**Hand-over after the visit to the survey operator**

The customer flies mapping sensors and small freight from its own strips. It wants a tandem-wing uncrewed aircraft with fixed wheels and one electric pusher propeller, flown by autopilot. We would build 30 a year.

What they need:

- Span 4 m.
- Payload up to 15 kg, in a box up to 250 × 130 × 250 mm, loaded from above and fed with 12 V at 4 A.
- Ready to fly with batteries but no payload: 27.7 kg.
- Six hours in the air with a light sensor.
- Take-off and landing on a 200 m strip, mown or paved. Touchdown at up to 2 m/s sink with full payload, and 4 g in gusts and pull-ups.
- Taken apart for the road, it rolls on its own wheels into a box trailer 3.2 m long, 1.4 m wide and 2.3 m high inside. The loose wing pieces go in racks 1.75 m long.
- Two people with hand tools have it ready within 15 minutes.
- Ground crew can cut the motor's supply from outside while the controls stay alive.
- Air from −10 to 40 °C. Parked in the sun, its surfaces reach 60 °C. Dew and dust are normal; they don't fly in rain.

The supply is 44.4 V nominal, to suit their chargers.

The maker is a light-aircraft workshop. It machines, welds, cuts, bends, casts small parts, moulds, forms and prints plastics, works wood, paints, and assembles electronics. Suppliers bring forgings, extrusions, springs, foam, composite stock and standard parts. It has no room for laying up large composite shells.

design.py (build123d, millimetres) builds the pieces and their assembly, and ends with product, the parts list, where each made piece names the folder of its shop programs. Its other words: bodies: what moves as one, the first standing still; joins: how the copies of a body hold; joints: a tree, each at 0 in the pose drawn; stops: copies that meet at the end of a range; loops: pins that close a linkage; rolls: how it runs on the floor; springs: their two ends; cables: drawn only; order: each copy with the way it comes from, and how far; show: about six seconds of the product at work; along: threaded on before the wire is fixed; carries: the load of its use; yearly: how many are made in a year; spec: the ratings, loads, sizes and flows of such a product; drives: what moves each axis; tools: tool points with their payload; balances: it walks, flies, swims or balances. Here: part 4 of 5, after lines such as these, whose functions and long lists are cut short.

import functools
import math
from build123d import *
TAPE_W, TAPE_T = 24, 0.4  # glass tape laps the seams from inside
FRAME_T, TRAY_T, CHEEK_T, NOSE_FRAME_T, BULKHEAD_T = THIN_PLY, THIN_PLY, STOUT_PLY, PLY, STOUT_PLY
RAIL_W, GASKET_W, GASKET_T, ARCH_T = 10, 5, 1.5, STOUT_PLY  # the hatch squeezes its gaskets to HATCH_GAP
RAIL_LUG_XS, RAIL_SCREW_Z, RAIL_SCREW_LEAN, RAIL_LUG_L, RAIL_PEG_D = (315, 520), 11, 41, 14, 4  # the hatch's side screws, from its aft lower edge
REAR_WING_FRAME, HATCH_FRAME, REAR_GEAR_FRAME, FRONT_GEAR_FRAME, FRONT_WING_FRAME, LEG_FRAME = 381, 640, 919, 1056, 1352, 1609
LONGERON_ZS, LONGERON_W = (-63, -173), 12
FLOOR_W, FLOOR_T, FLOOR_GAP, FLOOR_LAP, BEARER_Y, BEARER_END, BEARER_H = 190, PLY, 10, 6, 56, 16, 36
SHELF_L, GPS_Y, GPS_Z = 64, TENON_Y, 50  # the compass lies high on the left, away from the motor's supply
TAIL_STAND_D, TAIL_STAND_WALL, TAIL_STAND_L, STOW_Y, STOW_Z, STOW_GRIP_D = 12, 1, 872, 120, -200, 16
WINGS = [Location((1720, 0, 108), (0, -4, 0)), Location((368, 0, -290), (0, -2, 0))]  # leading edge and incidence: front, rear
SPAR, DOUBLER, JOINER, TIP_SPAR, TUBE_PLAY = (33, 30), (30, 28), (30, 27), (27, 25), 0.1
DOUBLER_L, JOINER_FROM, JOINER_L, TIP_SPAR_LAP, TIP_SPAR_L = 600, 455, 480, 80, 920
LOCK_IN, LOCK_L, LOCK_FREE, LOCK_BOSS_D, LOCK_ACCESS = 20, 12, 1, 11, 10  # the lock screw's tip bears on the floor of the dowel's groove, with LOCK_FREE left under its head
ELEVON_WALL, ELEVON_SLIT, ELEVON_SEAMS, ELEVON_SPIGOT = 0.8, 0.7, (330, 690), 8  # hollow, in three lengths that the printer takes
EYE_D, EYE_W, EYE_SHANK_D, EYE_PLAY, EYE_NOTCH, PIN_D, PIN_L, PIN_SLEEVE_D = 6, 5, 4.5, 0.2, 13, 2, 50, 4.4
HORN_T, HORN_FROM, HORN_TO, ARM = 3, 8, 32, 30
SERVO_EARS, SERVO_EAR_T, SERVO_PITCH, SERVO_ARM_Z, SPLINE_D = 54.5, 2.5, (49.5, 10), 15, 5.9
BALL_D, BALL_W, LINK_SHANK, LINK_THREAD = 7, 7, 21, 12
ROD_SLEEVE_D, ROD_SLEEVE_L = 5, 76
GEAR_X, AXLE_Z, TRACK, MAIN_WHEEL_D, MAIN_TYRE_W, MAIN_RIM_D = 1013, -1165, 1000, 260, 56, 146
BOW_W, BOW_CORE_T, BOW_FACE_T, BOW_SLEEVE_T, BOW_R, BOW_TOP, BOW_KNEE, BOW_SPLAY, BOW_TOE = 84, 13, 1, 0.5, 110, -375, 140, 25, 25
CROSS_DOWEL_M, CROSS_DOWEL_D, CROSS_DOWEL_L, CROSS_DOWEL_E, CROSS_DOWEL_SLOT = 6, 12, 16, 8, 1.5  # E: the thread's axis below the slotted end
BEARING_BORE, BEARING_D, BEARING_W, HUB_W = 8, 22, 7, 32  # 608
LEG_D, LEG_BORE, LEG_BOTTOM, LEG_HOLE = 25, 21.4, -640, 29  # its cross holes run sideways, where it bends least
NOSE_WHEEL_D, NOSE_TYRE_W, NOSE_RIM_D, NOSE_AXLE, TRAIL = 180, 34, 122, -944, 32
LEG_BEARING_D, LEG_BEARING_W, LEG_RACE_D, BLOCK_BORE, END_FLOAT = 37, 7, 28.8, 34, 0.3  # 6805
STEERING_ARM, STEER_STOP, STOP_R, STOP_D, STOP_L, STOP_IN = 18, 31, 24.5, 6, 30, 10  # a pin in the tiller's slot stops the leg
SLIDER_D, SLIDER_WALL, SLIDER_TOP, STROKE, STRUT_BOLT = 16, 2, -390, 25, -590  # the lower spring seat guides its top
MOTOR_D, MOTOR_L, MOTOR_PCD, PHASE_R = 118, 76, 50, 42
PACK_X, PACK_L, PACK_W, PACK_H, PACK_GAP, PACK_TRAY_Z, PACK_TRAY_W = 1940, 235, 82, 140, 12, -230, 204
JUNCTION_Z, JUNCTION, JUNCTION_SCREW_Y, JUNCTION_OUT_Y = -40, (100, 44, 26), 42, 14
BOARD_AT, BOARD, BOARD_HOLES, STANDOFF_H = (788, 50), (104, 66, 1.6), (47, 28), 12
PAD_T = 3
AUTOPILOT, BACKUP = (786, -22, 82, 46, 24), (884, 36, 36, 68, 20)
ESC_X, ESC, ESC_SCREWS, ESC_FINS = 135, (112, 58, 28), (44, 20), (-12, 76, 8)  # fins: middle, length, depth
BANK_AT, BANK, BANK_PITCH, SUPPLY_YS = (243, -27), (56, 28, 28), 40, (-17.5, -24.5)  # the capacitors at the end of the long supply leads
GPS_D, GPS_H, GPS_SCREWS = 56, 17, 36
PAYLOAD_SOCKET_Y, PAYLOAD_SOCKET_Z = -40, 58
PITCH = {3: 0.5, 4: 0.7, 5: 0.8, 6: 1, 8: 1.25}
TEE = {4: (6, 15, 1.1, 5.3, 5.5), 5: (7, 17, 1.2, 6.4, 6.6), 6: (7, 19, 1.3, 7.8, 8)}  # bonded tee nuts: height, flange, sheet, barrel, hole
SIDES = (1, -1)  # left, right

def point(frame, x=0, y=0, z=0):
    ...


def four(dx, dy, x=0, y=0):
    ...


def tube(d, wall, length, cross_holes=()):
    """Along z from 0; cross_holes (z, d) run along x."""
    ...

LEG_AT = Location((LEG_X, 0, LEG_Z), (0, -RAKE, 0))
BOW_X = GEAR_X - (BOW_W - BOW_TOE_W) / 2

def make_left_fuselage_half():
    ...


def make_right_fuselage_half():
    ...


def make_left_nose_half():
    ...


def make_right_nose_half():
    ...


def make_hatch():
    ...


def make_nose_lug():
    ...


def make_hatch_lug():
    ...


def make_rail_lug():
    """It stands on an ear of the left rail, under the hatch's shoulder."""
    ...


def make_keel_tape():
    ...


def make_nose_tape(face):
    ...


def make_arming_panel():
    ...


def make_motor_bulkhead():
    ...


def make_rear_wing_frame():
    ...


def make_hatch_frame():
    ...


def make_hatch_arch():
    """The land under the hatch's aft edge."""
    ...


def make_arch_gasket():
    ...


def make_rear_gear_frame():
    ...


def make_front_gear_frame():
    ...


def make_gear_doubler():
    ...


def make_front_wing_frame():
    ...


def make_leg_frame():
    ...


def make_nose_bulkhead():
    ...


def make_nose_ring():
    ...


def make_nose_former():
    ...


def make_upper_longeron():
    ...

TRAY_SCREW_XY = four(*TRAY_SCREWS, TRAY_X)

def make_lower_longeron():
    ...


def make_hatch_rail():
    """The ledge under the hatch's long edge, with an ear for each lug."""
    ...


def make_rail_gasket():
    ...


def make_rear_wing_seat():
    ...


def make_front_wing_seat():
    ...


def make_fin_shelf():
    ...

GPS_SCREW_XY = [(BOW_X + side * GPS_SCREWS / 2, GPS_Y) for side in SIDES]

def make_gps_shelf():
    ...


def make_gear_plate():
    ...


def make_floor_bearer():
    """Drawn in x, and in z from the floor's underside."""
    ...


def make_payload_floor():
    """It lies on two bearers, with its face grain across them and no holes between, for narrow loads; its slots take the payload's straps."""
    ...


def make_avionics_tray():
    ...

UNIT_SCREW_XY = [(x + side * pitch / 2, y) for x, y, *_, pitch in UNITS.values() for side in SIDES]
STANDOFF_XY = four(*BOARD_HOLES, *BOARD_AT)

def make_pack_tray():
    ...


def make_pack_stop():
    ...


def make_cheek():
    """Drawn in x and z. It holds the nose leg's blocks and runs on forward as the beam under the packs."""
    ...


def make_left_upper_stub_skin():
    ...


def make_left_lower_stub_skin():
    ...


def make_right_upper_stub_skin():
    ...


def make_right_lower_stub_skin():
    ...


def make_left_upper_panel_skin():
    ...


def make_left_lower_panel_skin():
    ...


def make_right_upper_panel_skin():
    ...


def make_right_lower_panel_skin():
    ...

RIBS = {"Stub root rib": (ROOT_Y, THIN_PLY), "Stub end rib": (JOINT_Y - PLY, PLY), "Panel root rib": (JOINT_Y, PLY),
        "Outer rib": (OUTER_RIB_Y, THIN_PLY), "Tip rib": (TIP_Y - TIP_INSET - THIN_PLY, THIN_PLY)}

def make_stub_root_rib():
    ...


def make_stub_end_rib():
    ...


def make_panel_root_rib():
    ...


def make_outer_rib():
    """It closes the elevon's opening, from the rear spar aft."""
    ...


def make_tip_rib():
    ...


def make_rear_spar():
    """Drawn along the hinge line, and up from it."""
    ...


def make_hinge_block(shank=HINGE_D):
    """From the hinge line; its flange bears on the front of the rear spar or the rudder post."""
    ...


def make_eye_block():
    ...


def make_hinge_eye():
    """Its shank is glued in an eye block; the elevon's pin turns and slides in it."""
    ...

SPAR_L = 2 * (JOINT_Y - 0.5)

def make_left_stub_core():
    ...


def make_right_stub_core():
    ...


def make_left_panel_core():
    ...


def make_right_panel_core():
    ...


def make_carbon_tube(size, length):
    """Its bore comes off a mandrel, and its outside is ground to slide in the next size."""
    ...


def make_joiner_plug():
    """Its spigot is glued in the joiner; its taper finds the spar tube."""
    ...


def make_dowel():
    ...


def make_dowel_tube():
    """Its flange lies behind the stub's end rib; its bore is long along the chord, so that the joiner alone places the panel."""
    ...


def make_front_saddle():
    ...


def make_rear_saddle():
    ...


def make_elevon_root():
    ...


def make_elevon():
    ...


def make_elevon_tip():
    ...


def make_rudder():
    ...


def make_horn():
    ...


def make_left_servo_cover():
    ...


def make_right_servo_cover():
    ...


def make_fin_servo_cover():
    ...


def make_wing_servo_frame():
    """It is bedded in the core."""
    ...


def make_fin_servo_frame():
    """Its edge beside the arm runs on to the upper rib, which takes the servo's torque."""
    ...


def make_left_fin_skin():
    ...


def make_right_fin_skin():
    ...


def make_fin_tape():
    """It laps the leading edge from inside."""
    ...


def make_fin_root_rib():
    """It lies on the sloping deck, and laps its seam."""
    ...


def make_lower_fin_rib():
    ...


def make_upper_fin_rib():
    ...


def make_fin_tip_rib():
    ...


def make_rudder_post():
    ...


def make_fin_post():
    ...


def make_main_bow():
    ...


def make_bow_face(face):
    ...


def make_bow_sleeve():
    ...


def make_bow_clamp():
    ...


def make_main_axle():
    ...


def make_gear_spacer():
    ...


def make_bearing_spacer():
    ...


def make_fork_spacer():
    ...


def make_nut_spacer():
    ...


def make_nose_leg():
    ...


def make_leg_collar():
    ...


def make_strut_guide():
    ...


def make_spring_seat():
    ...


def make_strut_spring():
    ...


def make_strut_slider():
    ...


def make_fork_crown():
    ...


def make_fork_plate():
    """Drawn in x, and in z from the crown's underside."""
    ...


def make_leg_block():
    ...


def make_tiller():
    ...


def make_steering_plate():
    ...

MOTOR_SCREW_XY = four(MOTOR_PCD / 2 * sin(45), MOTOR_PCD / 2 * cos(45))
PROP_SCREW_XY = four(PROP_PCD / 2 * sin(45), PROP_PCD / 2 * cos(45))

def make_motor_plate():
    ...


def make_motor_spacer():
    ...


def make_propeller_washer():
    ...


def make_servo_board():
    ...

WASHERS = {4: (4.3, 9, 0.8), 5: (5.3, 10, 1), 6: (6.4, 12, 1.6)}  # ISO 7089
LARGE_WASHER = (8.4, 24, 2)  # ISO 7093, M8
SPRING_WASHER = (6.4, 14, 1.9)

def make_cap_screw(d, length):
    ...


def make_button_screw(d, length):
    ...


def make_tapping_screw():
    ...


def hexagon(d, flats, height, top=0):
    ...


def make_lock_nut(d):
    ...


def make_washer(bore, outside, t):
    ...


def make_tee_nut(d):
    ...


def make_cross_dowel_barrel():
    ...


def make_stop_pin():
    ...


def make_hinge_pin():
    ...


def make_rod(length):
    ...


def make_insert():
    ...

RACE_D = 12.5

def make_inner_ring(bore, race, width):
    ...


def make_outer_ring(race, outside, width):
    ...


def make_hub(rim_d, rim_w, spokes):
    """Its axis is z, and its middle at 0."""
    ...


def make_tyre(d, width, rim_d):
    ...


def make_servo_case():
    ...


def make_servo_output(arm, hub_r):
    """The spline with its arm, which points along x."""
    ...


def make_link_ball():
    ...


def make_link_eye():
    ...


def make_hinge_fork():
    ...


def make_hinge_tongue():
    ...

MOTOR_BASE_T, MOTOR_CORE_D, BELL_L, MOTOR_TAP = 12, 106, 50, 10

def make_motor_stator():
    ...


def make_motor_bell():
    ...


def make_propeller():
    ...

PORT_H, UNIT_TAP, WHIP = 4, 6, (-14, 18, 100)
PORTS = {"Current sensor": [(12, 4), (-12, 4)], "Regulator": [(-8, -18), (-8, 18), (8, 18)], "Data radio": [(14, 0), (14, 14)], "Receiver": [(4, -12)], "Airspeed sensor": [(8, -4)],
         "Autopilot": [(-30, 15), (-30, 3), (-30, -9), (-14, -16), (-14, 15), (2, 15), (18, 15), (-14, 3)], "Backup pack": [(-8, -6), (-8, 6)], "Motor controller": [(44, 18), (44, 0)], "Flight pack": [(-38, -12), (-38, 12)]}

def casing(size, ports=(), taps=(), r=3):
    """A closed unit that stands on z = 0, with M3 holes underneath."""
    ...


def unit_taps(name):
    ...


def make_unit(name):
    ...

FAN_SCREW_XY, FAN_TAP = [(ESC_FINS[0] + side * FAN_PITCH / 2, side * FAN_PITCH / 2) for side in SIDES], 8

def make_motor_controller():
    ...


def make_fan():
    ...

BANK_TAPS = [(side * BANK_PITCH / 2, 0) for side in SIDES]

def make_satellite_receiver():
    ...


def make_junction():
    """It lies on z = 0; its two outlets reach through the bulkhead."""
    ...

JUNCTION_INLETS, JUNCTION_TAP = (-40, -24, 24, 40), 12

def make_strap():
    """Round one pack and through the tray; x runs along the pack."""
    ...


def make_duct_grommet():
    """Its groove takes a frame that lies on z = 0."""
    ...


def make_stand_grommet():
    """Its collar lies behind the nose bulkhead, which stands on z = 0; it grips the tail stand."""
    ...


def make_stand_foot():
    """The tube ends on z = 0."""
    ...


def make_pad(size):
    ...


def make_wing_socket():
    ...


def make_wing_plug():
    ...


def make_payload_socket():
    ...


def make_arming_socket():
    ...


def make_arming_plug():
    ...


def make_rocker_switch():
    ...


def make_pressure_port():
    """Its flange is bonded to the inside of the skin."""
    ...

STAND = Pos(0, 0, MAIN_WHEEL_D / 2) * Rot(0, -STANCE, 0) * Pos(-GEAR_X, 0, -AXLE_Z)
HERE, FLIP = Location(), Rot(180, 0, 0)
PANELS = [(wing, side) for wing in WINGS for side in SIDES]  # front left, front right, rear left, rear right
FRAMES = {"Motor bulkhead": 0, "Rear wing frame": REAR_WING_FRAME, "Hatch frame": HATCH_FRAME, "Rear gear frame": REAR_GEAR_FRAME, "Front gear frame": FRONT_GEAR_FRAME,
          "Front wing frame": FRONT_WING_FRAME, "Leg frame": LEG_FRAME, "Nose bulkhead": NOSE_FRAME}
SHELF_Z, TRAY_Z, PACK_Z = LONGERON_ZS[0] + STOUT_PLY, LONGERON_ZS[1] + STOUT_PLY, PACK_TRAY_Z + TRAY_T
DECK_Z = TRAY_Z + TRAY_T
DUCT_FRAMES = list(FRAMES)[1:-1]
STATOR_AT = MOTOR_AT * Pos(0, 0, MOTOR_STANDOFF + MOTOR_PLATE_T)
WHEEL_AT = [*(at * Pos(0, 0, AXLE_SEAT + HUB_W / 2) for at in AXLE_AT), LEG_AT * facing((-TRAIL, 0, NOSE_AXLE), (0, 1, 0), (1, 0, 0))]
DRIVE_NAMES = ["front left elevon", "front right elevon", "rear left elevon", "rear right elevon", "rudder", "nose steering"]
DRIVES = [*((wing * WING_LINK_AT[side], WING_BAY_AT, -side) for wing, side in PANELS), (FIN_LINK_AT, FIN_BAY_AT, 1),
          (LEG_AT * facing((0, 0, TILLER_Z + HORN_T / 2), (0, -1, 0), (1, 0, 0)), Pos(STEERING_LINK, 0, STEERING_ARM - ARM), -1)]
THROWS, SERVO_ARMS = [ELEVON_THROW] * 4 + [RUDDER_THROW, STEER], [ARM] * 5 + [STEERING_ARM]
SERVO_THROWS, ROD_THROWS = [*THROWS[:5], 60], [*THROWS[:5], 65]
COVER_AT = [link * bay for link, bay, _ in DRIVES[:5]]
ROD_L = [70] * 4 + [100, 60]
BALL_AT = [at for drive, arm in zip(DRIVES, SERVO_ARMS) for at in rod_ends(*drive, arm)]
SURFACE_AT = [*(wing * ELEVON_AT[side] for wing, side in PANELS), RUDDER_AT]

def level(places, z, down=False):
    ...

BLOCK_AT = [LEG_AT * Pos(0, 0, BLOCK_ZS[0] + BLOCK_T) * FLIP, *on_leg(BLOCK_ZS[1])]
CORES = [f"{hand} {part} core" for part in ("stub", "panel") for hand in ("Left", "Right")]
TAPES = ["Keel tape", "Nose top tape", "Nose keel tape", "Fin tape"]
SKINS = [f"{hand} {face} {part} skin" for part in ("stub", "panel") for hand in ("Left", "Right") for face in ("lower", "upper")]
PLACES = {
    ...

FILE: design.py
    "Autopilot pad": [Pos(*AUTOPILOT[:2], DECK_Z)],
    "Autopilot": [Pos(*AUTOPILOT[:2], DECK_Z + PAD_T)],
    "Backup pad": [Pos(*BACKUP[:2], DECK_Z)],
    "Backup pack": [Pos(*BACKUP[:2], DECK_Z + PAD_T)],
    "Standoff": level(STANDOFF_XY, DECK_Z),
    "Servo board": [Pos(*BOARD_AT, DECK_Z + STANDOFF_H)],
    "Board screw": level(STANDOFF_XY, DECK_Z + STANDOFF_H + BOARD[2]),
    "Unit screw": level([*UNIT_SCREW_XY, *STANDOFF_XY], TRAY_Z, True) + level(GPS_SCREW_XY, GPS_Z, True),

    "M4 tee nut": level(TRAY_SCREW_XY, LONGERON_ZS[1], True),
    "Tray screw": level(TRAY_SCREW_XY, DECK_Z),
    "Satellite receiver": [Pos(BOW_X, GPS_Y, GPS_Z + TRAY_T)],
    "Payload socket": [Plane.YZ.offset(FRONT_GEAR_FRAME + FRAME_T).location * Pos(PAYLOAD_SOCKET_Y, PAYLOAD_SOCKET_Z)],
}


def stood(name, piece):
    return [STAND * at * piece for at in PLACES[name]]


if __name__ == "__main__":
    assembly = Compound(children=[
        *stood("Motor bulkhead", make_motor_bulkhead()),  # Motor bulkhead
        *stood("Rear wing frame", make_rear_wing_frame()),  # Rear wing frame
        *stood("Hatch frame", make_hatch_frame()),  # Hatch frame
        *stood("Rear gear frame", make_rear_gear_frame()),  # Rear gear frame
        *stood("Front gear frame", make_front_gear_frame()),  # Front gear frame
        *stood("Front wing frame", make_front_wing_frame()),  # Front wing frame
        *stood("Leg frame", make_leg_frame()),  # Leg frame
        *stood("Nose bulkhead", make_nose_bulkhead()),  # Nose bulkhead
        *stood("Nose ring", make_nose_ring()),  # Nose ring
        *stood("Nose former", make_nose_former()),  # Nose former
        *stood("Left fuselage half", make_left_fuselage_half()),  # Left fuselage half
        *stood("Right fuselage half", make_right_fuselage_half()),  # Right fuselage half
        *stood("Left nose half", make_left_nose_half()),  # Left nose half
        *stood("Right nose half", make_right_nose_half()),  # Right nose half
        *stood("Front saddle", make_front_saddle()),  # Front saddle
        *stood("Rear saddle", make_rear_saddle()),  # Rear saddle
        *stood("Left fin skin", make_left_fin_skin()),  # Left fin skin
        *stood("Right fin skin", make_right_fin_skin()),  # Right fin skin
        *stood("Keel tape", make_keel_tape()),  # Keel tape
        *stood("Nose top tape", make_nose_tape(1)),  # Nose top tape
        *stood("Nose keel tape", make_nose_tape(-1)),  # Nose keel tape
        *stood("Fin tape", make_fin_tape()),  # Fin tape
        *stood("Upper longeron", make_upper_longeron()),  # Upper longeron
        *stood("Lower longeron", make_lower_longeron()),  # Lower longeron
        *stood("Rear wing seat", make_rear_wing_seat()),  # Rear wing seat
        *stood("Front wing seat", make_front_wing_seat()),  # Front wing seat
        *stood("Fin shelf", make_fin_shelf()),  # Fin shelf
        *stood("GPS shelf", make_gps_shelf()),  # GPS shelf
        *stood("Gear plate", make_gear_plate()),  # Gear plate
        *stood("Gear doubler", make_gear_doubler()),  # Gear doubler
        *stood("Cross dowel", make_cross_dowel_barrel()),  # Cross dowel
        *stood("Payload floor", make_payload_floor()),  # Payload floor
        *stood("Floor bearer", make_floor_bearer()),  # Floor bearer
        *stood("Avionics tray", make_avionics_tray()),  # Avionics tray
        *stood("Pack tray", make_pack_tray()),  # Pack tray
        *stood("Pack stop", make_pack_stop()),  # Pack stop
        *stood("Cheek", make_cheek()),  # Cheek
        *stood("Duct grommet", make_duct_grommet()),  # Duct grommet
        *stood("Hatch", make_hatch()),  # Hatch
        *stood("Hatch lug", make_hatch_lug()),  # Hatch lug
        *stood("Hatch rail", make_hatch_rail()),  # Hatch rail
        *stood("Rail gasket", make_rail_gasket()),  # Rail gasket
        *stood("Rail lug", make_rail_lug()),  # Rail lug
        *stood("Hatch arch", make_hatch_arch()),  # Hatch arch
        *stood("Arch gasket", make_arch_gasket()),  # Arch gasket
        *stood("Nose lug", make_nose_lug()),  # Nose lug
        *stood("Insert", make_insert()),  # Insert
        *stood("Skin screw", make_button_screw(4, 10)),  # Skin screw
        *stood("Arming panel", make_arming_panel()),  # Arming panel
        *stood("Arming socket", make_arming_socket()),  # Arming socket
        *stood("Arming plug", make_arming_plug()),  # Arming plug
        *stood("Master switch", make_rocker_switch()),  # Master switch
        *stood("Pressure port", make_pressure_port()),  # Pressure port
        *stood("Lead socket", make_wing_socket()),  # Lead socket
        *stood("Lead plug", make_wing_plug()),  # Lead plug
        *stood("Stand grommet", make_stand_grommet()),  # Stand grommet
        *stood("Tail stand", tube(TAIL_STAND_D, TAIL_STAND_WALL, TAIL_STAND_L)),  # Tail stand
        *stood("Stand foot", make_stand_foot()),  # Stand foot
        *stood("Left lower stub skin", make_left_lower_stub_skin()),  # Left lower stub skin
        *stood("Left upper stub skin", make_left_upper_stub_skin()),  # Left upper stub skin
        *stood("Right lower stub skin", make_right_lower_stub_skin()),  # Right lower stub skin
        *stood("Right upper stub skin", make_right_upper_stub_skin()),  # Right upper stub skin
        *stood("Left lower panel skin", make_left_lower_panel_skin()),  # Left lower panel skin
        *stood("Left upper panel skin", make_left_upper_panel_skin()),  # Left upper panel skin
        *stood("Right lower panel skin", make_right_lower_panel_skin()),  # Right lower panel skin
        *stood("Right upper panel skin", make_right_upper_panel_skin()),  # Right upper panel skin
        *stood("Left stub core", make_left_stub_core()),  # Left stub core
        *stood("Right stub core", make_right_stub_core()),  # Right stub core
        *stood("Left panel core", make_left_panel_core()),  # Left panel core
        *stood("Right panel core", make_right_panel_core()),  # Right panel core
        *stood("Stub root rib", make_stub_root_rib()),  # Stub root rib
        *stood("Stub end rib", make_stub_end_rib()),  # Stub end rib
        *stood("Panel root rib", make_panel_root_rib()),  # Panel root rib
        *stood("Outer rib", make_outer_rib()),  # Outer rib
        *stood("Tip rib", make_tip_rib()),  # Tip rib
        *stood("Spar tube", make_carbon_tube(SPAR, SPAR_L)),  # Spar tube
        *stood("Spar doubler", make_carbon_tube(DOUBLER, DOUBLER_L)),  # Spar doubler
        *stood("Dowel tube", make_dowel_tube()),  # Dowel tube
        *stood("Joiner", make_carbon_tube(JOINER, JOINER_L)),  # Joiner
        *stood("Tip spar", make_carbon_tube(TIP_SPAR, TIP_SPAR_L)),  # Tip spar
        *stood("Joiner plug", make_joiner_plug()),  # Joiner plug
        *stood("Dowel", make_dowel()),  # Dowel
        *stood("Panel lock", make_cap_screw(4, LOCK_L)),  # Panel lock
        *stood("Rear spar", make_rear_spar()),  # Rear spar
        *stood("Wing socket", make_wing_socket()),  # Wing socket
        *stood("Wing plug", make_wing_plug()),  # Wing plug
        *stood("Wing washer", make_washer(*WASHERS[6])),  # Wing washer
        *stood("Wing bolt", make_cap_screw(6, 40)),  # Wing bolt
        *stood("M6 tee nut", make_tee_nut(6)),  # M6 tee nut
        *stood("Fin post", make_fin_post()),  # Fin post
        *stood("Fin root rib", make_fin_root_rib()),  # Fin root rib
        *stood("Lower fin rib", make_lower_fin_rib()),  # Lower fin rib
        *stood("Upper fin rib", make_upper_fin_rib()),  # Upper fin rib
        *stood("Fin tip rib", make_fin_tip_rib()),  # Fin tip rib
        *stood("Rudder post", make_rudder_post()),  # Rudder post
        *stood("Elevon root", make_elevon_root()),  # Elevon root
        *stood("Elevon", make_elevon()),  # Elevon
        *stood("Elevon tip", make_elevon_tip()),  # Elevon tip
        *stood("Rudder", make_rudder()),  # Rudder
        *stood("Hinge block", make_hinge_block()),  # Hinge block
        *stood("Hinge fork", make_hinge_fork()),  # Hinge fork
        *stood("Hinge tongue", make_hinge_tongue()),  # Hinge tongue
        *stood("Eye block", make_eye_block()),  # Eye block
        *stood("Hinge eye", make_hinge_eye()),  # Hinge eye
        *stood("Hinge pin", make_hinge_pin()),  # Hinge pin
        *stood("Horn", make_horn()),  # Horn
        *stood("Left servo cover", make_left_servo_cover()),  # Left servo cover
        *stood("Right servo cover", make_right_servo_cover()),  # Right servo cover
        *stood("Fin servo cover", make_fin_servo_cover()),  # Fin servo cover
        *stood("Wing servo frame", make_wing_servo_frame()),  # Wing servo frame
        *stood("Fin servo frame", make_fin_servo_frame()),  # Fin servo frame
        *stood("Cover screw", make_tapping_screw()),  # Cover screw
        *stood("Servo case", make_servo_case()),  # Servo case
        *stood("Servo output", make_servo_output(ARM, 5)),  # Servo output
        *stood("Steering servo case", make_servo_case()),  # Steering servo case
        *stood("Steering servo output", make_servo_output(STEERING_ARM, 9)),  # Steering servo output
        *stood("Ear screw", make_tapping_screw()),  # Ear screw
        *stood("Steering ear screw", make_cap_screw(3, 6)),  # Steering ear screw
        *stood("Link ball", make_link_ball()),  # Link ball
        *stood("Link eye", make_link_eye()),  # Link eye
        *stood("Rod nut", hexagon(3, 5.5, 1.5)),  # Rod nut
        *stood("Elevon rod", make_rod(ROD_L[0])),  # Elevon rod
        *stood("Rudder rod", make_rod(ROD_L[4])),  # Rudder rod
        *stood("Rod sleeve", tube(ROD_SLEEVE_D, 0.95, ROD_SLEEVE_L)),  # Rod sleeve
        *stood("Steering rod", make_rod(ROD_L[5])),  # Steering rod
        *stood("Horn screw", make_cap_screw(3, 16)),  # Horn screw
        *stood("Horn nut", make_lock_nut(3)),  # Horn nut
        *stood("Arm screw", make_cap_screw(3, 10)),  # Arm screw
        *stood("Main bow", make_main_bow()),  # Main bow
        *stood("Outer bow face", make_bow_face(1)),  # Outer bow face
        *stood("Inner bow face", make_bow_face(-1)),  # Inner bow face
        *stood("Bow sleeve", make_bow_sleeve()),  # Bow sleeve
        *stood("Bow clamp", make_bow_clamp()),  # Bow clamp
        *stood("Gear spacer", make_gear_spacer()),  # Gear spacer
        *stood("Gear washer", make_washer(*SPRING_WASHER)),  # Gear washer
        *stood("Gear bolt", make_cap_screw(6, 90)),  # Gear bolt
        *stood("Main axle", make_main_axle()),  # Main axle
        *stood("Axle washer", make_washer(*LARGE_WASHER)),  # Axle washer
        *stood("Axle screw", make_cap_screw(8, 12)),  # Axle screw
        *stood("Main hub", make_hub(MAIN_RIM_D, 0.75 * MAIN_TYRE_W, 6)),  # Main hub
        *stood("Main tyre", make_tyre(MAIN_WHEEL_D, MAIN_TYRE_W, MAIN_RIM_D)),  # Main tyre
        *stood("Nose hub", make_hub(NOSE_RIM_D, 0.75 * NOSE_TYRE_W, 5)),  # Nose hub
        *stood("Nose tyre", make_tyre(NOSE_WHEEL_D, NOSE_TYRE_W, NOSE_RIM_D)),  # Nose tyre
        *stood("Inner ring", make_inner_ring(BEARING_BORE, RACE_D, BEARING_W)),  # Inner ring
        *stood("Outer ring", make_outer_ring(RACE_D, BEARING_D, BEARING_W)),  # Outer ring
        *stood("Bearing spacer", make_bearing_spacer()),  # Bearing spacer
        *stood("Nut spacer", make_nut_spacer()),  # Nut spacer
        *stood("Fork spacer", make_fork_spacer()),  # Fork spacer
        *stood("Wheel nut", make_lock_nut(8)),  # Wheel nut
        *stood("Nose axle", make_cap_screw(8, 60)),  # Nose axle
        *stood("Leg block", make_leg_block()),  # Leg block
        *stood("Block washer", make_washer(*WASHERS[5])),  # Block washer
        *stood("Block screw", make_cap_screw(5, 16)),  # Block screw
        *stood("Leg inner ring", make_inner_ring(LEG_D, LEG_RACE_D, LEG_BEARING_W)),  # Leg inner ring
        *stood("Leg outer ring", make_outer_ring(LEG_RACE_D, LEG_BEARING_D, LEG_BEARING_W)),  # Leg outer ring
        *stood("Stop pin", make_stop_pin()),  # Stop pin
        *stood("Nose leg", make_nose_leg()),  # Nose leg
        *stood("Leg collar", make_leg_collar()),  # Leg collar
        *stood("Collar bolt", make_cap_screw(4, 45)),  # Collar bolt
        *stood("Seat bolt", make_button_screw(4, 35)),  # Seat bolt
        *stood("Leg nut", make_lock_nut(4)),  # Leg nut
        *stood("Strut bolt", make_button_screw(5, 35)),  # Strut bolt
        *stood("Strut nut", make_lock_nut(5)),  # Strut nut
        *stood("Tiller", make_tiller()),  # Tiller
        *stood("Tiller screw", make_cap_screw(3, 10)),  # Tiller screw
        *stood("Steering plate", make_steering_plate()),  # Steering plate
        *stood("Plate screw", make_cap_screw(4, 12)),  # Plate screw
        *stood("Strut guide", make_strut_guide()),  # Strut guide
        *stood("Spring seat", make_spring_seat()),  # Spring seat
        *stood("Strut spring", make_strut_spring()),  # Strut spring
        *stood("Strut slider", make_strut_slider()),  # Strut slider
        *stood("Fork crown", make_fork_crown()),  # Fork crown
        *stood("Fork plate", make_fork_plate()),  # Fork plate
        *stood("Fork bolt", make_cap_screw(4, 55)),  # Fork bolt
        *stood("Fork nut", make_lock_nut(4)),  # Fork nut
        *stood("M5 tee nut", make_tee_nut(5)),  # M5 tee nut
        *stood("Motor spacer", make_motor_spacer()),  # Motor spacer
        *stood("Motor plate", make_motor_plate()),  # Motor plate
        *stood("Mount bolt", make_cap_screw(5, 50)),  # Mount bolt
        *stood("Motor screw", make_cap_screw(5, 12)),  # Motor screw
        *stood("Motor stator", make_motor_stator()),  # Motor stator
        *stood("Motor bell", make_motor_bell()),  # Motor bell
        *stood("Propeller", make_propeller()),  # Propeller
        *stood("Propeller washer", make_propeller_washer()),  # Propeller washer
        *stood("Propeller bolt", make_cap_screw(5, 40)),  # Propeller bolt
        *stood("Flight pack", casing((PACK_L, PACK_W, PACK_H), PORTS["Flight pack"])),  # Flight pack
        *stood("Pack strap", make_strap()),  # Pack strap
        *stood("Fuse block", make_junction()),  # Fuse block
        *stood("Fuse block washer", make_washer(*WASHERS[4])),  # Fuse block washer
        *stood("Fuse block screw", make_cap_screw(4, 14)),  # Fuse block screw
        *stood("Motor controller", make_motor_controller()),  # Motor controller
        *stood("Fan", make_fan()),  # Fan
        *stood("Fan screw", make_cap_screw(4, 20)),  # Fan screw
        *stood("Capacitor bank", casing(BANK, taps=BANK_TAPS)),  # Capacitor bank
        *stood("Controller screw", make_cap_screw(3, 10)),  # Controller screw
        *stood("Current sensor", make_unit("Current sensor")),  # Current sensor
        *stood("Regulator", make_unit("Regulator")),  # Regulator
        *stood("Data radio", make_unit("Data radio")),  # Data radio
        *stood("Receiver", make_unit("Receiver")),  # Receiver
        *stood("Airspeed sensor", make_unit("Airspeed sensor")),  # Airspeed sensor
        *stood("Autopilot pad", make_pad(AUTOPILOT[2:])),  # Autopilot pad
        *stood("Autopilot", casing(AUTOPILOT[2:], PORTS["Autopilot"])),  # Autopilot
        *stood("Backup pad", make_pad(BACKUP[2:])),  # Backup pad
        *stood("Backup pack", casing(BACKUP[2:], PORTS["Backup pack"])),  # Backup pack
        *stood("Standoff", hexagon(3, 5.5, STANDOFF_H)),  # Standoff
        *stood("Servo board", make_servo_board()),  # Servo board
        *stood("Board screw", make_cap_screw(3, 6)),  # Board screw
        *stood("Unit screw", make_cap_screw(3, 8)),  # Unit screw
        *stood("M4 tee nut", make_tee_nut(4)),  # M4 tee nut
        *stood("Tray screw", make_cap_screw(4, 12)),  # Tray screw
        *stood("Satellite receiver", make_satellite_receiver()),  # Satellite receiver
        *stood("Payload socket", make_payload_socket()),  # Payload socket
    ])


# ---------------------------------------------------------------- the product


def copies(name, *numbers):
    """The given copies of a piece, or all of them."""
    return [f"{name}-{n}" for n in numbers or range(1, len(PLACES[name]) + 1)]


def share(name, k, each=1):
    return copies(name, *range(each * k + 1, each * (k + 1) + 1))


def every(*names):
    return [copy for name in names for copy in copies(name)]


def spot(frame, x=0, y=0, z=0):
    return [round(v, 3) for v in point(STAND * frame, x, y, z)]


def way(frame, x=0, y=0, z=1):
    return [round(v, 6) for v in point(STAND * frame, x, y, z) - point(STAND * frame)]


def made(material, finish, *names):
    return {name: {"folder": name.lower().replace(" ", "_"), "material": material, "finish": finish} for name in names}


def standard(size, *names):
    return {name: {"bought": size} for name in names}


def bought(what, material, finish, grams, threads=()):
    return {"bought": what, "material": material, "finish": finish, "grams": grams, **({"threads": list(threads)} if threads else {})}


def thread(d, start, end, male=False):
    return {"male": male, "d": d, "pitch": PITCH[d], "from": list(start), "to": list(end)}


def tapped(d, places, z, depth):
    return [thread(d, (x, y, z), (x, y, z + depth)) for x, y in places]


def tee_nut(d, grams):
    return bought(f"bonding tee nut M{d} with round base, {TEE[d][0]} high, steel", "mild steel", "zinc steel", grams, tapped(d, [(0, 0)], TEE[d][2] - TEE[d][0], TEE[d][0]))


def carbon_tube(size, length):
    outside, bore = size
    grams = CARBON_DENSITY * math.pi / 4 * ((outside - TUBE_PLAY) ** 2 - bore ** 2) * length
    return bought(f"roll-wrapped carbon fibre tube {outside} x {bore}, ground, {length:g} long", "carbon fibre", "black plastic", round(grams))


CARBON_DENSITY = 0.00155  # grams a cubic millimetre
PAINT, PRINTED, ALLOY = "#d9dbd8 paint", "#d9dbd8 plastic", "aluminium"
SERVO = "digital servo, standard 40 x 20, 7.4 V, 3.2 N m, 0.13 s, with 30 mm arm"
STEERING_SERVO = "brushless digital servo, standard 40 x 20, 7.4 V, 6 N m, 0.15 s, with overload cut-out and a sprung 18 mm saver arm that gives way at 4 N m"
LEAD_CONNECTOR = "latching six-pin connector 10 A, socket with plug"
MOTOR = "brushless outrunner motor 118 x 76, 70 KV, 44 V, 4 kW, on two ball bearings"
MAIN_WHEEL, NOSE_WHEEL_UNIT = "spoked wheel 260 x 56 with foam-filled tyre, for two 608", "spoked wheel 180 x 34 with foam-filled tyre, for two 608"
HINGE, BALL_LINK, ARMING = "pinned point hinge 4 x 48, nylon", "ball link M3, 7 mm ball", "anti-spark arming connector 150 A, socket with loop plug"
AVIONICS = {"Current sensor": ("current sensor module 60 V 200 A, with a 10 A fused tap", 45), "Regulator": ("regulator module 60 V in, 7.4 V 20 A (25 A peak) and 12 V 5 A out, fused, blocking reverse current", 70), "Data radio": ("data radio 868 MHz 5 V 1 W with whip aerial", 45),
            "Receiver": ("command receiver 2.4 GHz 5 V", 15), "Airspeed sensor": ("airspeed sensor 5 V, I2C", 10)}

PIECES = {
    **made("ASA", PAINT, "Left fuselage half", "Right fuselage half", "Left nose half", "Right nose half", "Hatch", "Left fin skin", "Right fin skin", *SKINS),
    **made("PA12", PAINT, "Front saddle", "Rear saddle", "Arming panel", "Left servo cover", "Right servo cover", "Fin servo cover", "Elevon root", "Elevon", "Elevon tip"),
    **made("PA12", PRINTED, "Nose lug", "Hatch lug", "Rail lug", "Hinge block", "Eye block", "Hinge eye", "Joiner plug", "Dowel tube"),
    **made("plywood", "plywood", *FRAMES, "Nose ring", "Nose former", "Lower longeron", "Rear wing seat", "Front wing seat", "Fin shelf", "GPS shelf", "Gear plate", "Gear doubler", "Hatch rail", "Hatch arch",
           "Payload floor", "Floor bearer", "Avionics tray", "Pack tray", "Pack stop", "Cheek", *RIBS, "Fin root rib", "Lower fin rib", "Upper fin rib", "Rudder post", "Wing servo frame", "Fin servo frame"),
    **made("spruce", "spruce", "Upper longeron", "Rear spar"),
    **made("plywood", "black paint", "Tip rib"),
    **made("plywood", PAINT, "Motor bulkhead", "Fin tip rib"),
    **made("cedar", PAINT, "Rudder"),
    **made("ash", "black paint", "Main bow"),
    **made("aluminium 7075-T6", ALLOY, "Dowel", "Fin post", "Nose leg", "Strut slider"),
    **made("aluminium 6061-T6", ALLOY, "Bow clamp", "Gear spacer", "Leg block", "Leg collar", "Bearing spacer", "Fork spacer", "Nut spacer", "Motor spacer", "Fork crown", "Fork plate"),
    **made("aluminium 5052-H32", ALLOY, "Horn", "Tiller", "Steering plate", "Propeller washer"),
    **made("aluminium 6061-T6", "red anodised aluminium", "Motor plate"),
    **made("alloy steel 42CrMo4", "zinc steel", "Main axle"),
    **made("acetal (POM)", "black plastic", "Strut guide", "Spring seat"),
    **made("stainless steel 304", "stainless steel", "Strut spring"),
    **made("FR4", "green plastic", "Servo board"),
    **standard("ISO4762 M3x6", "Steering ear screw", "Board screw"),
    **standard("ISO4762 M3x8", "Unit screw"),
    **standard("ISO4762 M3x10", "Arm screw", "Tiller screw", "Controller screw"),
    **standard("ISO4762 M3x16", "Horn screw"),
    **standard("ISO4762 M4x12", "Plate screw", "Tray screw", "Panel lock"),
    **standard("ISO4762 M4x14", "Fuse block screw"),
    **standard("ISO4762 M4x20", "Fan screw"),
    **standard("ISO4762 M4x45", "Collar bolt"),
    **standard("ISO4762 M4x55", "Fork bolt"),
    **standard("ISO4762 M5x12", "Motor screw"),
    **standard("ISO4762 M5x16", "Block screw"),
    **standard("ISO4762 M5x40", "Propeller bolt"),
    **standard("ISO4762 M5x50", "Mount bolt"),
    **standard("ISO4762 M6x40", "Wing bolt"),
    **standard("ISO4762 M6x90", "Gear bolt"),
    **standard("ISO4762 M8x12", "Axle screw"),
    **standard("ISO4762 M8x60", "Nose axle"),
    **standard("ISO7380 M4x10", "Skin screw"),
    **standard("ISO7380 M4x35", "Seat bolt"),
    **standard("ISO7380 M5x35", "Strut bolt"),
    **standard("TAPPING 2.9x9.5", "Cover screw", "Ear screw"),
    **standard(f"ROD M3x{ROD_L[0]}", "Elevon rod"),
    **standard(f"ROD M3x{ROD_L[5]}", "Steering rod"),
    **standard(f"ROD M3x{ROD_L[4]}", "Rudder rod"),
    **standard("ISO4035 M3", "Rod nut"),
    **standard("ISO10511 M3", "Horn nut"),
    **standard("ISO10511 M4", "Leg nut", "Fork nut"),
    **standard("ISO7040 M5", "Strut nut"),
    **standard("ISO7040 M8", "Wheel nut"),
    **standard("ISO7089 M4", "Fuse block washer"),
    **standard("ISO7089 M5", "Block washer"),
    **standard("ISO7089 M6", "Wing washer"),
    **standard("INSERT M4x8", "Insert"),
    **standard("BEARING 608", "Inner ring", "Outer ring"),
    **standard("BEARING 6805", "Leg inner ring", "Leg outer ring"),
    **standard(f"ISO2338 {STOP_D}x{STOP_L}", "Stop pin"),
    **standard(f"ISO2338 {PIN_D}x{PIN_L}", "Hinge pin"),
    **standard("SWITCH rocker", "Master switch"),
    "Spar tube": carbon_tube(SPAR, SPAR_L),
    "Spar doubler": carbon_tube(DOUBLER, DOUBLER_L),
    "Joiner": carbon_tube(JOINER, JOINER_L),
    "Tip spar": carbon_tube(TIP_SPAR, TIP_SPAR_L),
    "Tail stand": carbon_tube((TAIL_STAND_D, TAIL_STAND_D - 2 * TAIL_STAND_WALL), TAIL_STAND_L),
    # The shop has no hot wire and no lay-up: cores, cured tapes and the bow's laminate come cut from their suppliers
    **{name: bought(f"XPS foam 35 kg/m3, hot-wire cut for the {name.lower()}", "XPS foam", "white foam", grams) for name, grams in zip(CORES, (51, 51, 100, 100))},
    **{name: {**bought(f"cured glass fibre tape {TAPE_W} x {TAPE_T}, {length} long", "glass fibre laminate", "white plastic", grams), "flexible": True}
       for name, length, grams in zip(TAPES, (1345, 860, 830, 850), (25, 16, 15, 18))},
    **{name: bought(f"unidirectional glass laminate strip {BOW_W} x {BOW_FACE_T}, {length} long", "glass fibre laminate", "black paint", grams)
       for name, length, grams in (("Outer bow face", 2030, 250), ("Inner bow face", 1980, 242))},
    "Bow sleeve": {**bought("braided carbon fibre sleeve 65, 440 long, wetted with epoxy", "carbon fibre", "black paint", 67), "flexible": True},
    "Cross dowel": bought("cross dowel barrel nut M6, 12 x 16, slotted, steel", "mild steel", "zinc steel", 12.1, [thread(CROSS_DOWEL_M, *((end * CROSS_DOWEL_D / 2, 0, -CROSS_DOWEL_E) for end in (-1, 1)))]),
    "Rail gasket": bought(f"self-adhesive closed-cell foam tape {GASKET_W} x {GASKET_T}, 700 long", "foam", "light grey foam", 1),
    "Arch gasket": bought(f"self-adhesive closed-cell foam tape {GASKET_W} x {GASKET_T}, 230 long", "foam", "light grey foam", 0.4),
    "Stand grommet": {**bought("collared rubber bush for a 16 mm hole, 16 x 11.6 x 8", "rubber", "black rubber", 1.2), "flexible": True},
    "Stand foot": bought("rubber ferrule for a 12 mm tube", "rubber", "black rubber", 4),
    "Rod sleeve": bought("carbon fibre tube 5 x 3.1, 76 long", "carbon fibre", "black plastic", 1.4),
    "Gear washer": bought("conical spring washer DIN 6796 M6, 14 x 1.5", "spring steel", "zinc steel", 1.4),
    "Axle washer": bought("large or penny washer ISO7093 M8, 24 x 2, zinc steel", "mild steel", "zinc steel", 6.2),
    "M4 tee nut": tee_nut(4, 1.8),
    "M5 tee nut": tee_nut(5, 2.7),
    "M6 tee nut": tee_nut(6, 3.5),
    "Duct grommet": {**bought("oval cable grommet 52 x 18 for a 3 mm panel", "rubber", "black rubber", 2.1), "flexible": True},
    "Standoff": bought("brass hexagon pillar, 12 long, tapped M3 right through", "brass", "brass", 2.11, tapped(3, [(0, 0)], 0, STANDOFF_H)),
    "Main hub": bought(MAIN_WHEEL, "PA6-GF30", "grey plastic", 190),
    "Main tyre": bought(MAIN_WHEEL, "rubber", "black rubber", 330),
    "Nose hub": bought(NOSE_WHEEL_UNIT, "PA6-GF30", "dark grey plastic", 95),
    "Nose tyre": bought(NOSE_WHEEL_UNIT, "rubber", "black rubber", 125),
    "Servo case": bought(SERVO, "PA6-GF30", "black plastic", 64),
    "Servo output": bought(SERVO, "aluminium", ALLOY, 4, tapped(3, [(ARM, 0)], SERVO_ARM_Z - HORN_T / 2, HORN_T)),
    "Steering servo case": bought(STEERING_SERVO, "aluminium", "black anodised aluminium", 82),
    "Steering servo output": bought(STEERING_SERVO, "aluminium", ALLOY, 8, tapped(3, [(STEERING_ARM, 0)], SERVO_ARM_Z - HORN_T / 2, HORN_T)),
    "Link ball": bought(BALL_LINK, "brass", "brass", 1.2),
    "Link eye": bought(BALL_LINK, "PA6-GF30", "black plastic", 0.9, [thread(3, (LINK_SHANK, 0, 0), (LINK_SHANK - LINK_THREAD, 0, 0))]),
    "Hinge fork": bought(HINGE, "pa6", "white plastic", 0.4),
    "Hinge tongue": bought(HINGE, "pa6", "white plastic", 0.4),
    "Motor stator": bought(MOTOR, "aluminium", "red anodised aluminium", 680, tapped(5, MOTOR_SCREW_XY, 0, MOTOR_TAP)),
    "Motor bell": bought(MOTOR, "aluminium", "#3a1626 paint", 420, tapped(5, PROP_SCREW_XY, MOTOR_L, -MOTOR_TAP)),
    "Propeller": bought("two-blade wooden pusher propeller 46 x 23 inch, 10 mm pilot", "beech", "#e39a4c paint", 520),
    "Motor controller": bought("brushless motor controller 12S 150 A with heat sink and a 12 V fan outlet", "aluminium", "black anodised aluminium", 250,
                               tapped(3, four(*ESC_SCREWS), 0, UNIT_TAP) + tapped(4, FAN_SCREW_XY, ESC[2], -FAN_TAP)),
    "Fan": bought("heat-sink fan 50 x 15 on ball bearings, 12 V 1.5 W", "PBT-GF30", "black plastic", 31),
    "Capacitor bank": bought("in-line capacitor bank module 63 V 150 A, 8 x 470 uF low-ESR", "abs", "black plastic", 58, tapped(3, BANK_TAPS, 0, UNIT_TAP)),
    "Flight pack": bought("lithium-ion battery pack 12S 44.4 V 26 Ah with protection and thermistor", "lithium cells", "blue plastic", 5100),
    "Pack strap": {**bought("hook-and-loop strap 25 x 500", "webbing", "black fabric", 12), "flexible": True},
    "Fuse block": bought("fuse block 60 V with 125 A fuse and two pack inlets", "pa6", "black plastic", 130, tapped(4, [(side * JUNCTION_SCREW_Y, 0) for side in SIDES], 0, JUNCTION_TAP)),
    "Arming socket": bought(ARMING, "pa6", "black plastic", 20),
    "Arming plug": bought(ARMING, "pa6", "light grey plastic", 18),
    **{name: bought(what, "abs", "dark grey plastic", grams, tapped(3, unit_taps(name), 0, UNIT_TAP)) for name, (what, grams) in AVIONICS.items()},
    "Autopilot": bought("autopilot, a flight controller module 5 V with two supply inlets and three inertial units", "abs", "black plastic", 75),
    "Backup pack": bought("lithium iron phosphate backup battery 2S 6.6 V 2.1 Ah with protection and thermistor", "lithium cells", "blue plastic", 105),
    "Autopilot pad": bought("self-adhesive damping foam pad, 3 mm", "foam", "black foam", 2),
    "Backup pad": bought("self-adhesive damping foam pad, 3 mm, small", "foam", "black foam", 1),
    "Satellite receiver": bought("satellite receiver with compass, 5 V", "abs", "black plastic", 45, tapped(3, [(side * GPS_SCREWS / 2, 0) for side in SIDES], 0, UNIT_TAP)),
    "Payload socket": bought("XT60 panel socket", "pa6", "yellow plastic", 5),
    "Wing socket": bought("keyed six-pin wing socket 10 A", "pa6", "green plastic", 3),
    "Wing plug": bought("keyed six-pin wing plug 10 A", "pa6", "green plastic", 3),
    "Lead socket": bought(LEAD_CONNECTOR, "pa6", "green plastic", 3),
    "Lead plug": bought(LEAD_CONNECTOR, "pa6", "green plastic", 3),
    "Pressure port": bought("flush pressure port with 3 mm barb", "aluminium", ALLOY, 1.4),
}

ROD_COPIES = every("Elevon rod", "Rudder rod", "Steering rod")
CASES, OUTPUTS = every("Servo case", "Steering servo case"), every("Servo output", "Steering servo output")
FLAPS = [*([f"{name}-{k + 1}" for name in ("Elevon", "Elevon root", "Elevon tip")] for k in range(4)), every("Rudder")]
SPAR_BLOCKS = [*([*share("Hinge block", k), *share("Eye block", k, 3)] for k in range(4)), share("Hinge block", 1, 4)]
SURFACES = [[*FLAPS[k], f"Horn-{k + 1}", *share("Hinge tongue", k), *share("Hinge pin", k, 3)] for k in range(4)]
SURFACES.append([*FLAPS[4], "Horn-5", *share("Hinge tongue", 1, 4)])
SURFACES.append([*every("Nose leg", "Leg inner ring", "Leg collar", "Collar bolt", "Seat bolt", "Leg nut", "Strut bolt", "Strut nut", "Tiller", "Tiller screw", "Strut guide", "Strut spring"), "Spring seat-1"])
WHEEL_NAMES, HUBS, TYRES = ["left wheel", "right wheel", "nose wheel"], every("Main hub", "Nose hub"), every("Main tyre", "Nose tyre")

BODIES = {
    "airframe": every(*FRAMES),
    **{name: [*SURFACES[k], f"Link ball-{2 * k + 1}", f"Horn screw-{k + 1}", f"Horn nut-{k + 1}"] for k, name in enumerate(DRIVE_NAMES)},
    **{f"{name} servo": [OUTPUTS[k], f"Link ball-{2 * k + 2}", f"Arm screw-{k + 1}"] for k, name in enumerate(DRIVE_NAMES)},
    **{f"{name} rod": [ROD_COPIES[k], *share("Link eye", k, 2), *share("Rod nut", k, 2), *every("Rod sleeve") * (name == "rudder")] for k, name in enumerate(DRIVE_NAMES)},
    "nose strut": [*every("Strut slider", "Fork crown", "Fork plate", "Fork bolt", "Fork nut", "Nose axle", "Fork spacer"), "Spring seat-2", *share("Inner ring", 2, 2), "Bearing spacer-3", "Wheel nut-3"],
    **{name: [HUBS[k], TYRES[k], *share("Outer ring", k, 2)] for k, name in enumerate(WHEEL_NAMES)},
    "propeller": every("Motor bell", "Propeller", "Propeller washer", "Propeller bolt"),
}


def joined(firsts, seconds, how="glue"):
    return [[a, b, how] for a in firsts for b in seconds]


def paired(firsts, seconds, how="glue"):
    return [[a, b, how] for a, b in zip(firsts, seconds)]


def wing_joins(k):
    """Stub and panel k."""
    hand, wing = ("Left", "Right")[k % 2], k // 2
    ribs = [f"{name}-{k + 1}" for name in RIBS]
    stub, panel = ([f"{hand} {layer}-{wing + 1}" for layer in (f"lower {part} skin", f"upper {part} skin", f"{part} core")] for part in ("stub", "panel"))
    return [*joined(ribs[:2], [*share("Spar tube", wing), *stub]), [ribs[0], every("Front saddle", "Rear saddle")[wing], "glue"], *joined(stub[2:], [*stub[:2], *share("Spar tube", wing)]), [*stub[:2], "glue"],
            *joined(ribs[2:], panel), *joined(panel[2:], [*panel[:2], *share("Joiner", k), *share("Tip spar", k)]), [*panel[:2], "glue"],
            *joined([ribs[2], *share("Tip spar", k), *share("Joiner plug", k)], share("Joiner", k)), *joined(share("Rear spar", k), [*ribs[2:4], *panel, *SPAR_BLOCKS[k]]),
            *paired([*share("Dowel tube", k), *share("Dowel", k)], ribs[1:3]), *paired([*share("Wing socket", k), *share("Wing plug", k)], ribs[1:3]), *joined(share("Wing servo frame", k), panel[0::2]),
            *joined(FLAPS[k][:1], [*FLAPS[k][1:], f"Horn-{k + 1}", *share("Hinge tongue", k)]), *paired(share("Hinge pin", k, 3), [FLAPS[k][n] for n in (1, 0, 2)])]


HALVES, NOSE_HALVES, FIN_SKINS = (every(f"Left {name}", f"Right {name}") for name in ("fuselage half", "nose half", "fin skin"))
LONGERONS, GEAR_FRAMES, LUGS = every("Upper longeron", "Lower longeron"), every("Rear gear frame", "Front gear frame"), every("Nose lug", "Hatch lug", "Rail lug")
FIN_RIBS = every("Fin root rib", "Lower fin rib", "Upper fin rib", "Fin tip rib")
JOINS = [
    *joined(every(*FRAMES), LONGERONS + HALVES), *joined(LONGERONS[0::2], HALVES[:1]), *joined(LONGERONS[1::2], HALVES[1:]), [*HALVES, "glue"],
    *joined(every("Keel tape", "Front wing seat", "Rear wing seat"), HALVES), *joined(every("Nose top tape", "Nose keel tape"), NOSE_HALVES), *joined(every("Fin tape"), FIN_SKINS),
    *joined(every("Rear wing seat"), every("Motor bulkhead", "Rear wing frame")),
    *joined(every("Gear plate"), GEAR_FRAMES + every("Gear doubler")), *paired(every("Gear doubler"), GEAR_FRAMES), *paired(every("Gear plate"), HALVES),
    *joined(every("Floor bearer"), every("Payload floor", "Front wing frame")), *paired(every("Floor bearer"), every("Gear plate")),
    *joined(every("Front wing seat"), every("Front wing frame", "Leg frame", "Nose bulkhead")),
    *joined(every("Hatch rail"), GEAR_FRAMES), *paired(every("Hatch rail"), HALVES), *paired(every("Rail gasket"), every("Hatch rail")), *joined(every("Hatch arch"), every("Hatch frame", "Arch gasket")),
    *paired(every("Rail lug"), [rail for rail in every("Hatch rail") for _ in RAIL_LUG_XS]),
    *joined(every("Cheek"), every("Leg frame", "Nose bulkhead", "Pack tray")),
    *paired(every("M6 tee nut", "M5 tee nut", "M4 tee nut"), [copy for copy in every("Front wing seat", "Rear wing seat", "Motor bulkhead") for _ in range(4)] + every("Lower longeron") * 2),
    *joined(every("Pack stop"), every("Pack tray")),
    *paired(every("Duct grommet"), [copy for copy in every(*DUCT_FRAMES) for _ in SIDES], "snap"),

    *joined(every("Fin shelf"), every("Upper longeron")), *joined(every("GPS shelf"), GEAR_FRAMES), *paired(every("Lead socket"), every("Leg frame", "Rear wing seat", "Fin shelf")),
    ["Stand grommet-1", "Nose bulkhead-1", "glue"], *joined(every("Tail stand"), every("Stand grommet", "Stand foot"), "press"),
    *joined(every("Nose lug"), every("Nose bulkhead")), *paired(every("Hatch lug"), every("Hatch arch", "Front wing frame")),
    *paired(every("Insert"), LUGS + every("Dowel tube"), "press"),  # the inserts are knurled and melted in
    *joined(every("Nose ring", "Nose former") + ["Pressure port-1"], NOSE_HALVES), [*NOSE_HALVES, "glue"],
    *joined(["Arming panel-1", "Pressure port-2"], HALVES[1:]), ["Arming socket-1", "Arming panel-1", "glue"], ["Master switch-1", "Arming panel-1", "snap"],
    ["Payload socket-1", "Front gear frame-1", "glue"],
    *paired(every("Spar tube"), every("Front saddle", "Rear saddle")), ["Spar doubler-1", "Spar tube-1", "glue"],
    *(join for k in range(4) for join in wing_joins(k)),
    *joined(every("Fin post"), [*FIN_RIBS[:3], *every("Fin shelf", "Rear wing seat")]), *joined([*FIN_RIBS, "Rudder post-1"], FIN_SKINS), [*FIN_SKINS, "glue"],
    *joined(every("Rudder post"), [*FIN_RIBS[1:], *SPAR_BLOCKS[4]]), *joined(every("Fin servo frame"), [FIN_SKINS[1], FIN_RIBS[2]]), *joined(FIN_RIBS[:1], HALVES), *paired(FIN_SKINS, HALVES),
    *joined(every("Rudder"), SURFACES[4][1:]), *paired(every("Hinge fork", "Hinge eye"), every("Hinge block", "Eye block")), ["Rod sleeve-1", "Rudder rod-1", "glue"],
    *joined(every("Outer bow face", "Inner bow face"), every("Main bow", "Bow sleeve")),
    *paired(every("Leg outer ring"), every("Leg block"), "press"), ["Stop pin-1", "Leg block-2", "press"],
    *joined(every("Leg inner ring"), every("Nose leg")),  # with retaining compound, which sets once the blocks are screwed tight
    *(join for k, hub in enumerate(HUBS) for join in joined([hub], share("Outer ring", k, 2), "press")),
    *joined(every("Autopilot pad"), every("Autopilot", "Avionics tray")), *joined(every("Backup pad"), every("Backup pack", "Avionics tray")),
    *(join for k in range(2) for join in joined(share("Pack strap", k, 2), [f"Flight pack-{k + 1}", "Pack tray-1"], "tie")),  # the straps close by buckle and hook-and-loop
]


def hinge(name, on, frame, axis, throw=None):
    return {"name": name, "type": "hinge", "on": on, "moves": name, "at": spot(frame), "axis": way(frame, *axis), **({"range": [-throw, throw]} if throw else {})}


# The ranges are the autopilot's limits; a servo by itself turns 60 degrees each way
JOINTS = [
    *(hinge(name, "airframe", DRIVES[k][0], (0, 1, 0), THROWS[k]) for k, name in enumerate(DRIVE_NAMES)),
    *(hinge(f"{name} servo", "airframe", DRIVES[k][0] * DRIVES[k][1], (0, 1, 0), SERVO_THROWS[k]) for k, name in enumerate(DRIVE_NAMES)),
    *(hinge(f"{name} rod", f"{name} servo", BALL_AT[2 * k + 1], (0, 0, 1), ROD_THROWS[k]) for k, name in enumerate(DRIVE_NAMES)),
    {"name": "nose strut", "type": "slide", "on": "nose steering", "moves": "nose strut", "at": spot(LEG_AT, z=LEG_BOTTOM), "axis": way(LEG_AT), "range": [0, STROKE]},
    *(hinge(name, "nose strut" if k == 2 else "airframe", WHEEL_AT[k], (0, 0, -1 if k == 1 else 1)) for k, name in enumerate(WHEEL_NAMES)),
    hinge("propeller", "airframe", STATOR_AT, (0, 0, -1)),
]
LOOPS = [{"between": [f"{name} rod", name], "type": "ball", "at": spot(BALL_AT[2 * k]), "axis": way(BALL_AT[2 * k])} for k, name in enumerate(DRIVE_NAMES)]

AFT, FORE, LEFT, RIGHT, ABOVE, BELOW = (-1, 0, 0), (1, 0, 0), (0, 1, 0), (0, -1, 0), (0, 0, 1), (0, 0, -1)


def put(what, side=None, travel=60, frame=HERE):
    what = [what] if isinstance(what, str) else what
    return {"put": what, "from": way(frame, *side), "travel": travel} if side else {"put": what}


def fit(name, *numbers, travel=30, side=ABOVE):
    """Each copy goes in along its own axis; those that lie alike go in together."""
    steps = {}
    for copy in copies(name, *numbers):
        step = put(copy, side, travel, PLACES[name][int(copy.split("-")[-1]) - 1])
        steps.setdefault(tuple(round(v, 3) for v in step["from"]), {**step, "put": []})["put"].append(copy)
    return list(steps.values())


def group(name, *steps):
    return {"group": name, "steps": list(steps)}


def numbers(k, each):
    return range(each * k + 1, each * (k + 1) + 1)


def eye_steps(k, n, side):
    """Floating hinge n of surface k; the rudder has none."""
    return [put(f"Hinge eye-{3 * k + n}", FORE, 20, SURFACE_AT[k]), put(f"Hinge pin-{3 * k + n}", side, PIN_L + 2 * ELEVON_SPIGOT, SURFACE_AT[k])] * (k < 4)


def surface_steps(k):
    at, (middle, *ends) = SURFACE_AT[k], FLAPS[k]
    return [group(DRIVE_NAMES[k], put(middle), *eye_steps(k, 2, LEFT), *(put(end, side, 2 * ELEVON_SPIGOT, at) for end, side in zip(ends, (RIGHT, LEFT))),
                  *eye_steps(k, 1, RIGHT), *eye_steps(k, 3, LEFT), put(f"Horn-{k + 1}", BELOW, 30, DRIVES[k][0]),
                  *(put([f"Hinge fork-{n}", f"Hinge tongue-{n}"], FORE, 50, at) for n in ([k + 1] if k < 4 else numbers(1, 4)))),
            put(f"@{DRIVE_NAMES[k]}", AFT, 60, at)]


def hinge_spar_group(k, spar):
    return group(f"hinge spar {k + 1}", put(spar), put(SPAR_BLOCKS[k], FORE, 20, SURFACE_AT[k]))


def servo_steps(k):
    name, cover = f"{DRIVE_NAMES[k]} bay", [f"{hand} servo cover-{n}" for n in (1, 2) for hand in ("Left", "Right")] + ["Fin servo cover-1"]
    return [group(name, put(cover[k]), put([CASES[k], OUTPUTS[k]], ABOVE, 60, COVER_AT[k]), *fit("Ear screw", *numbers(k, 4), travel=12)),
            put(f"@{name}", BELOW, 40, COVER_AT[k]), *fit("Cover screw", *numbers(k, 4), travel=12)]


def rod_steps(k):
    name, ends = f"{DRIVE_NAMES[k]} rod", numbers(k, 2)
    links = [put([f"Link eye-{n}", f"Link ball-{n}"], AFT, 20, BALL_AT[n - 1]) for n in ends]
    horn = PLACES["Horn nut"][k]
    nut = fit("Horn nut", k + 1, travel=7) if k < 5 else [{"put": ["Horn nut-6"], "path": [way(horn, 0, 0, 6.1), way(HERE, 0, 20, 0)]}]  # the steering's comes in sideways, over the cheek
    return [group(name, put(ROD_COPIES[k]), *fit("Rod sleeve", travel=100) * (k == 4), *fit("Rod nut", *ends, side=BELOW), *links), put(f"@{name}", ABOVE, 20, BALL_AT[2 * k]),
            *fit("Arm screw", k + 1, travel=14), *fit("Horn screw", k + 1, travel=18), *nut]


def wheel_group(k):
    def bearing(n, side):
        return put([f"Outer ring-{n}", f"Inner ring-{n}"], side, 20, WHEEL_AT[k])
    return group(WHEEL_NAMES[k], put([HUBS[k], TYRES[k]]), bearing(2 * k + 1, BELOW), put(f"Bearing spacer-{k + 1}", ABOVE, 40, WHEEL_AT[k]), bearing(2 * k + 2, ABOVE))


def insert_group(name, piece, n):
    return group(name, put(piece), *fit("Insert", n))


def centre_group(n):
    wing, steps = WINGS[n], []
    for k, hand, side in ((2 * n, "Left", 1), (2 * n + 1, "Right", -1)):
        inward, outward = (0, -side, 0), (0, side, 0)
        steps += [put(f"Stub root rib-{k + 1}", outward, 480), put(f"{hand} stub core-{n + 1}", outward, 480), insert_group(f"dowel tube {k + 1}", f"Dowel tube-{k + 1}", len(LUGS) + k + 1),
                  group(f"stub end {k + 1}", put(f"Stub end rib-{k + 1}"), put(f"@dowel tube {k + 1}", inward, 10), put(f"Wing socket-{k + 1}", outward, 20)), put(f"@stub end {k + 1}", outward, 50),
                  put(f"{hand} lower stub skin-{n + 1}", BELOW, 60, wing), put(f"{hand} upper stub skin-{n + 1}", ABOVE, 60, wing)]
    return group(f"wing centre {n + 1}", put(every("Front saddle", "Rear saddle")[n]), put(f"Spar tube-{n + 1}", LEFT, 800), *[put("Spar doubler-1", LEFT, 950)] * (n == 0), *steps)


def panel_group(k):
    wing, side = PANELS[k]
    inward, outward, hand = (0, -side, 0), (0, side, 0), ("Left", "Right")[k % 2]
    return group(f"panel {k + 1}", put(f"Joiner-{k + 1}"), put(f"Joiner plug-{k + 1}", inward, 20), put(f"Tip spar-{k + 1}", outward, 100), put(f"{hand} panel core-{k // 2 + 1}", outward, 1200),
                 group(f"panel root {k + 1}", put(f"Panel root rib-{k + 1}"), put(f"Dowel-{k + 1}", outward, 45), put(f"Wing plug-{k + 1}", inward, 20)), put(f"@panel root {k + 1}", inward, 190),
                 put(f"Outer rib-{k + 1}", AFT, 80, wing), hinge_spar_group(k, f"Rear spar-{k + 1}"), put(f"@hinge spar {k + 1}", AFT, 120, wing),
                 group(f"lower skin {k + 1}", put(f"{hand} lower panel skin-{k // 2 + 1}"), put(f"Wing servo frame-{k + 1}", ABOVE, 40, wing), put(f"Tip rib-{k + 1}", ABOVE, 40, wing)),
                 put(f"@lower skin {k + 1}", BELOW, 60, wing), put(f"{hand} upper panel skin-{k // 2 + 1}", ABOVE, 60, wing), *surface_steps(k), *servo_steps(k), *rod_steps(k))


ORDER = [
    group("tail box", put("Rear wing seat-1"), *fit("M6 tee nut", 5, 6, 7, 8), put(every("Motor controller", "Capacitor bank"), ABOVE), *fit("Controller screw"), *fit("Fan"), *fit("Fan screw"),
          put(["Lead socket-2", "Lead plug-2"], BELOW, 20), put("Rear wing frame-1", FORE), group("tail face", put("Motor bulkhead-1"), *fit("M5 tee nut")), put("@tail face", AFT)),
    group("satellite shelf", put("GPS shelf-1"), put("Satellite receiver-1", ABOVE), *fit("Unit screw", 15, 16)),
    group("gear box", put("Rear gear frame-1"), put("Gear doubler-1", FORE), put(copies("Gear plate"), FORE), *fit("Cross dowel"), put("@satellite shelf", FORE),
          put("Gear doubler-2", FORE), put("Front gear frame-1", FORE), put("Payload socket-1", FORE, 30)),
    *(group(f"leg block {n}", put(f"Leg block-{n}"), put([f"Leg outer ring-{n}", f"Leg inner ring-{n}"], ABOVE, 20, BLOCK_AT[n - 1]), *fit("Stop pin") * (n == 2)) for n in (1, 2)),
    group("leg", put("Nose leg-1"), put("Spring seat-1", BELOW, 400, LEG_AT), *fit("Seat bolt", travel=40), *fit("Leg nut", 1), put("Leg collar-1", ABOVE, 220, LEG_AT), *fit("Collar bolt", 1, travel=55), *fit("Leg nut", 2),
          put("@leg block 1", ABOVE, 200, LEG_AT), put("@leg block 2", ABOVE, 60, LEG_AT), put("Leg collar-2", ABOVE, 30, LEG_AT), *fit("Collar bolt", 2, travel=55), *fit("Leg nut", 3, travel=12)),
    group("front seat", put("Front wing seat-1"), *fit("M6 tee nut", 1, 2, 3, 4)),
    # The blocks line up on the leg before their screws go in
    group("front box", put("Leg frame-1"), put(["Lead socket-1", "Lead plug-1"], AFT, 20), put(copies("Cheek"), FORE), put("@leg", BELOW, 320, LEG_AT), *fit("Block washer", travel=10), *fit("Block screw"),
          *fit("Tiller"), *fit("Tiller screw"), *fit("Steering plate", side=FORE), *fit("Plate screw"), put([CASES[5], OUTPUTS[5]], ABOVE, 40, LEG_AT), *fit("Steering ear screw"), *rod_steps(5),
          {"put": ["@front seat"], "path": [way(HERE, 40, 0, 0), way(HERE, 0, 0, 60)]}, put("Front wing frame-1", AFT), put("Nose bulkhead-1", FORE, 420), put("Fuse block-1", FORE), *fit("Fuse block washer"), *fit("Fuse block screw"),
          put("Pack tray-1", ABOVE, 30), put(copies("Pack stop"), ABOVE, 20)),
    *(group(f"lower longeron {n}", put(f"Lower longeron-{n}"), *fit("M4 tee nut", n, n + 2)) for n in (1, 2)),
    put("@lower longeron 1"), put("@tail box", RIGHT), put("Hatch frame-1", RIGHT), put("@gear box", RIGHT), put("@front box", RIGHT),
    put("@lower longeron 2", RIGHT), put("Upper longeron-1", LEFT), put("Upper longeron-2", RIGHT), *fit("Duct grommet", travel=8), *fit("Stand grommet", travel=10, side=BELOW), put("Keel tape-1", BELOW),
    group("floor", put("Payload floor-1"), put(copies("Floor bearer"), BELOW)),
    {"put": ["@floor"], "path": [way(HERE, 0, 0, 130), way(HERE, -FLOOR_LAP - 1, 0, 0), way(HERE, 0, 0, 360)]},
    put("Hatch rail-1", LEFT), put("Hatch rail-2", RIGHT), put("Hatch arch-1", ABOVE),
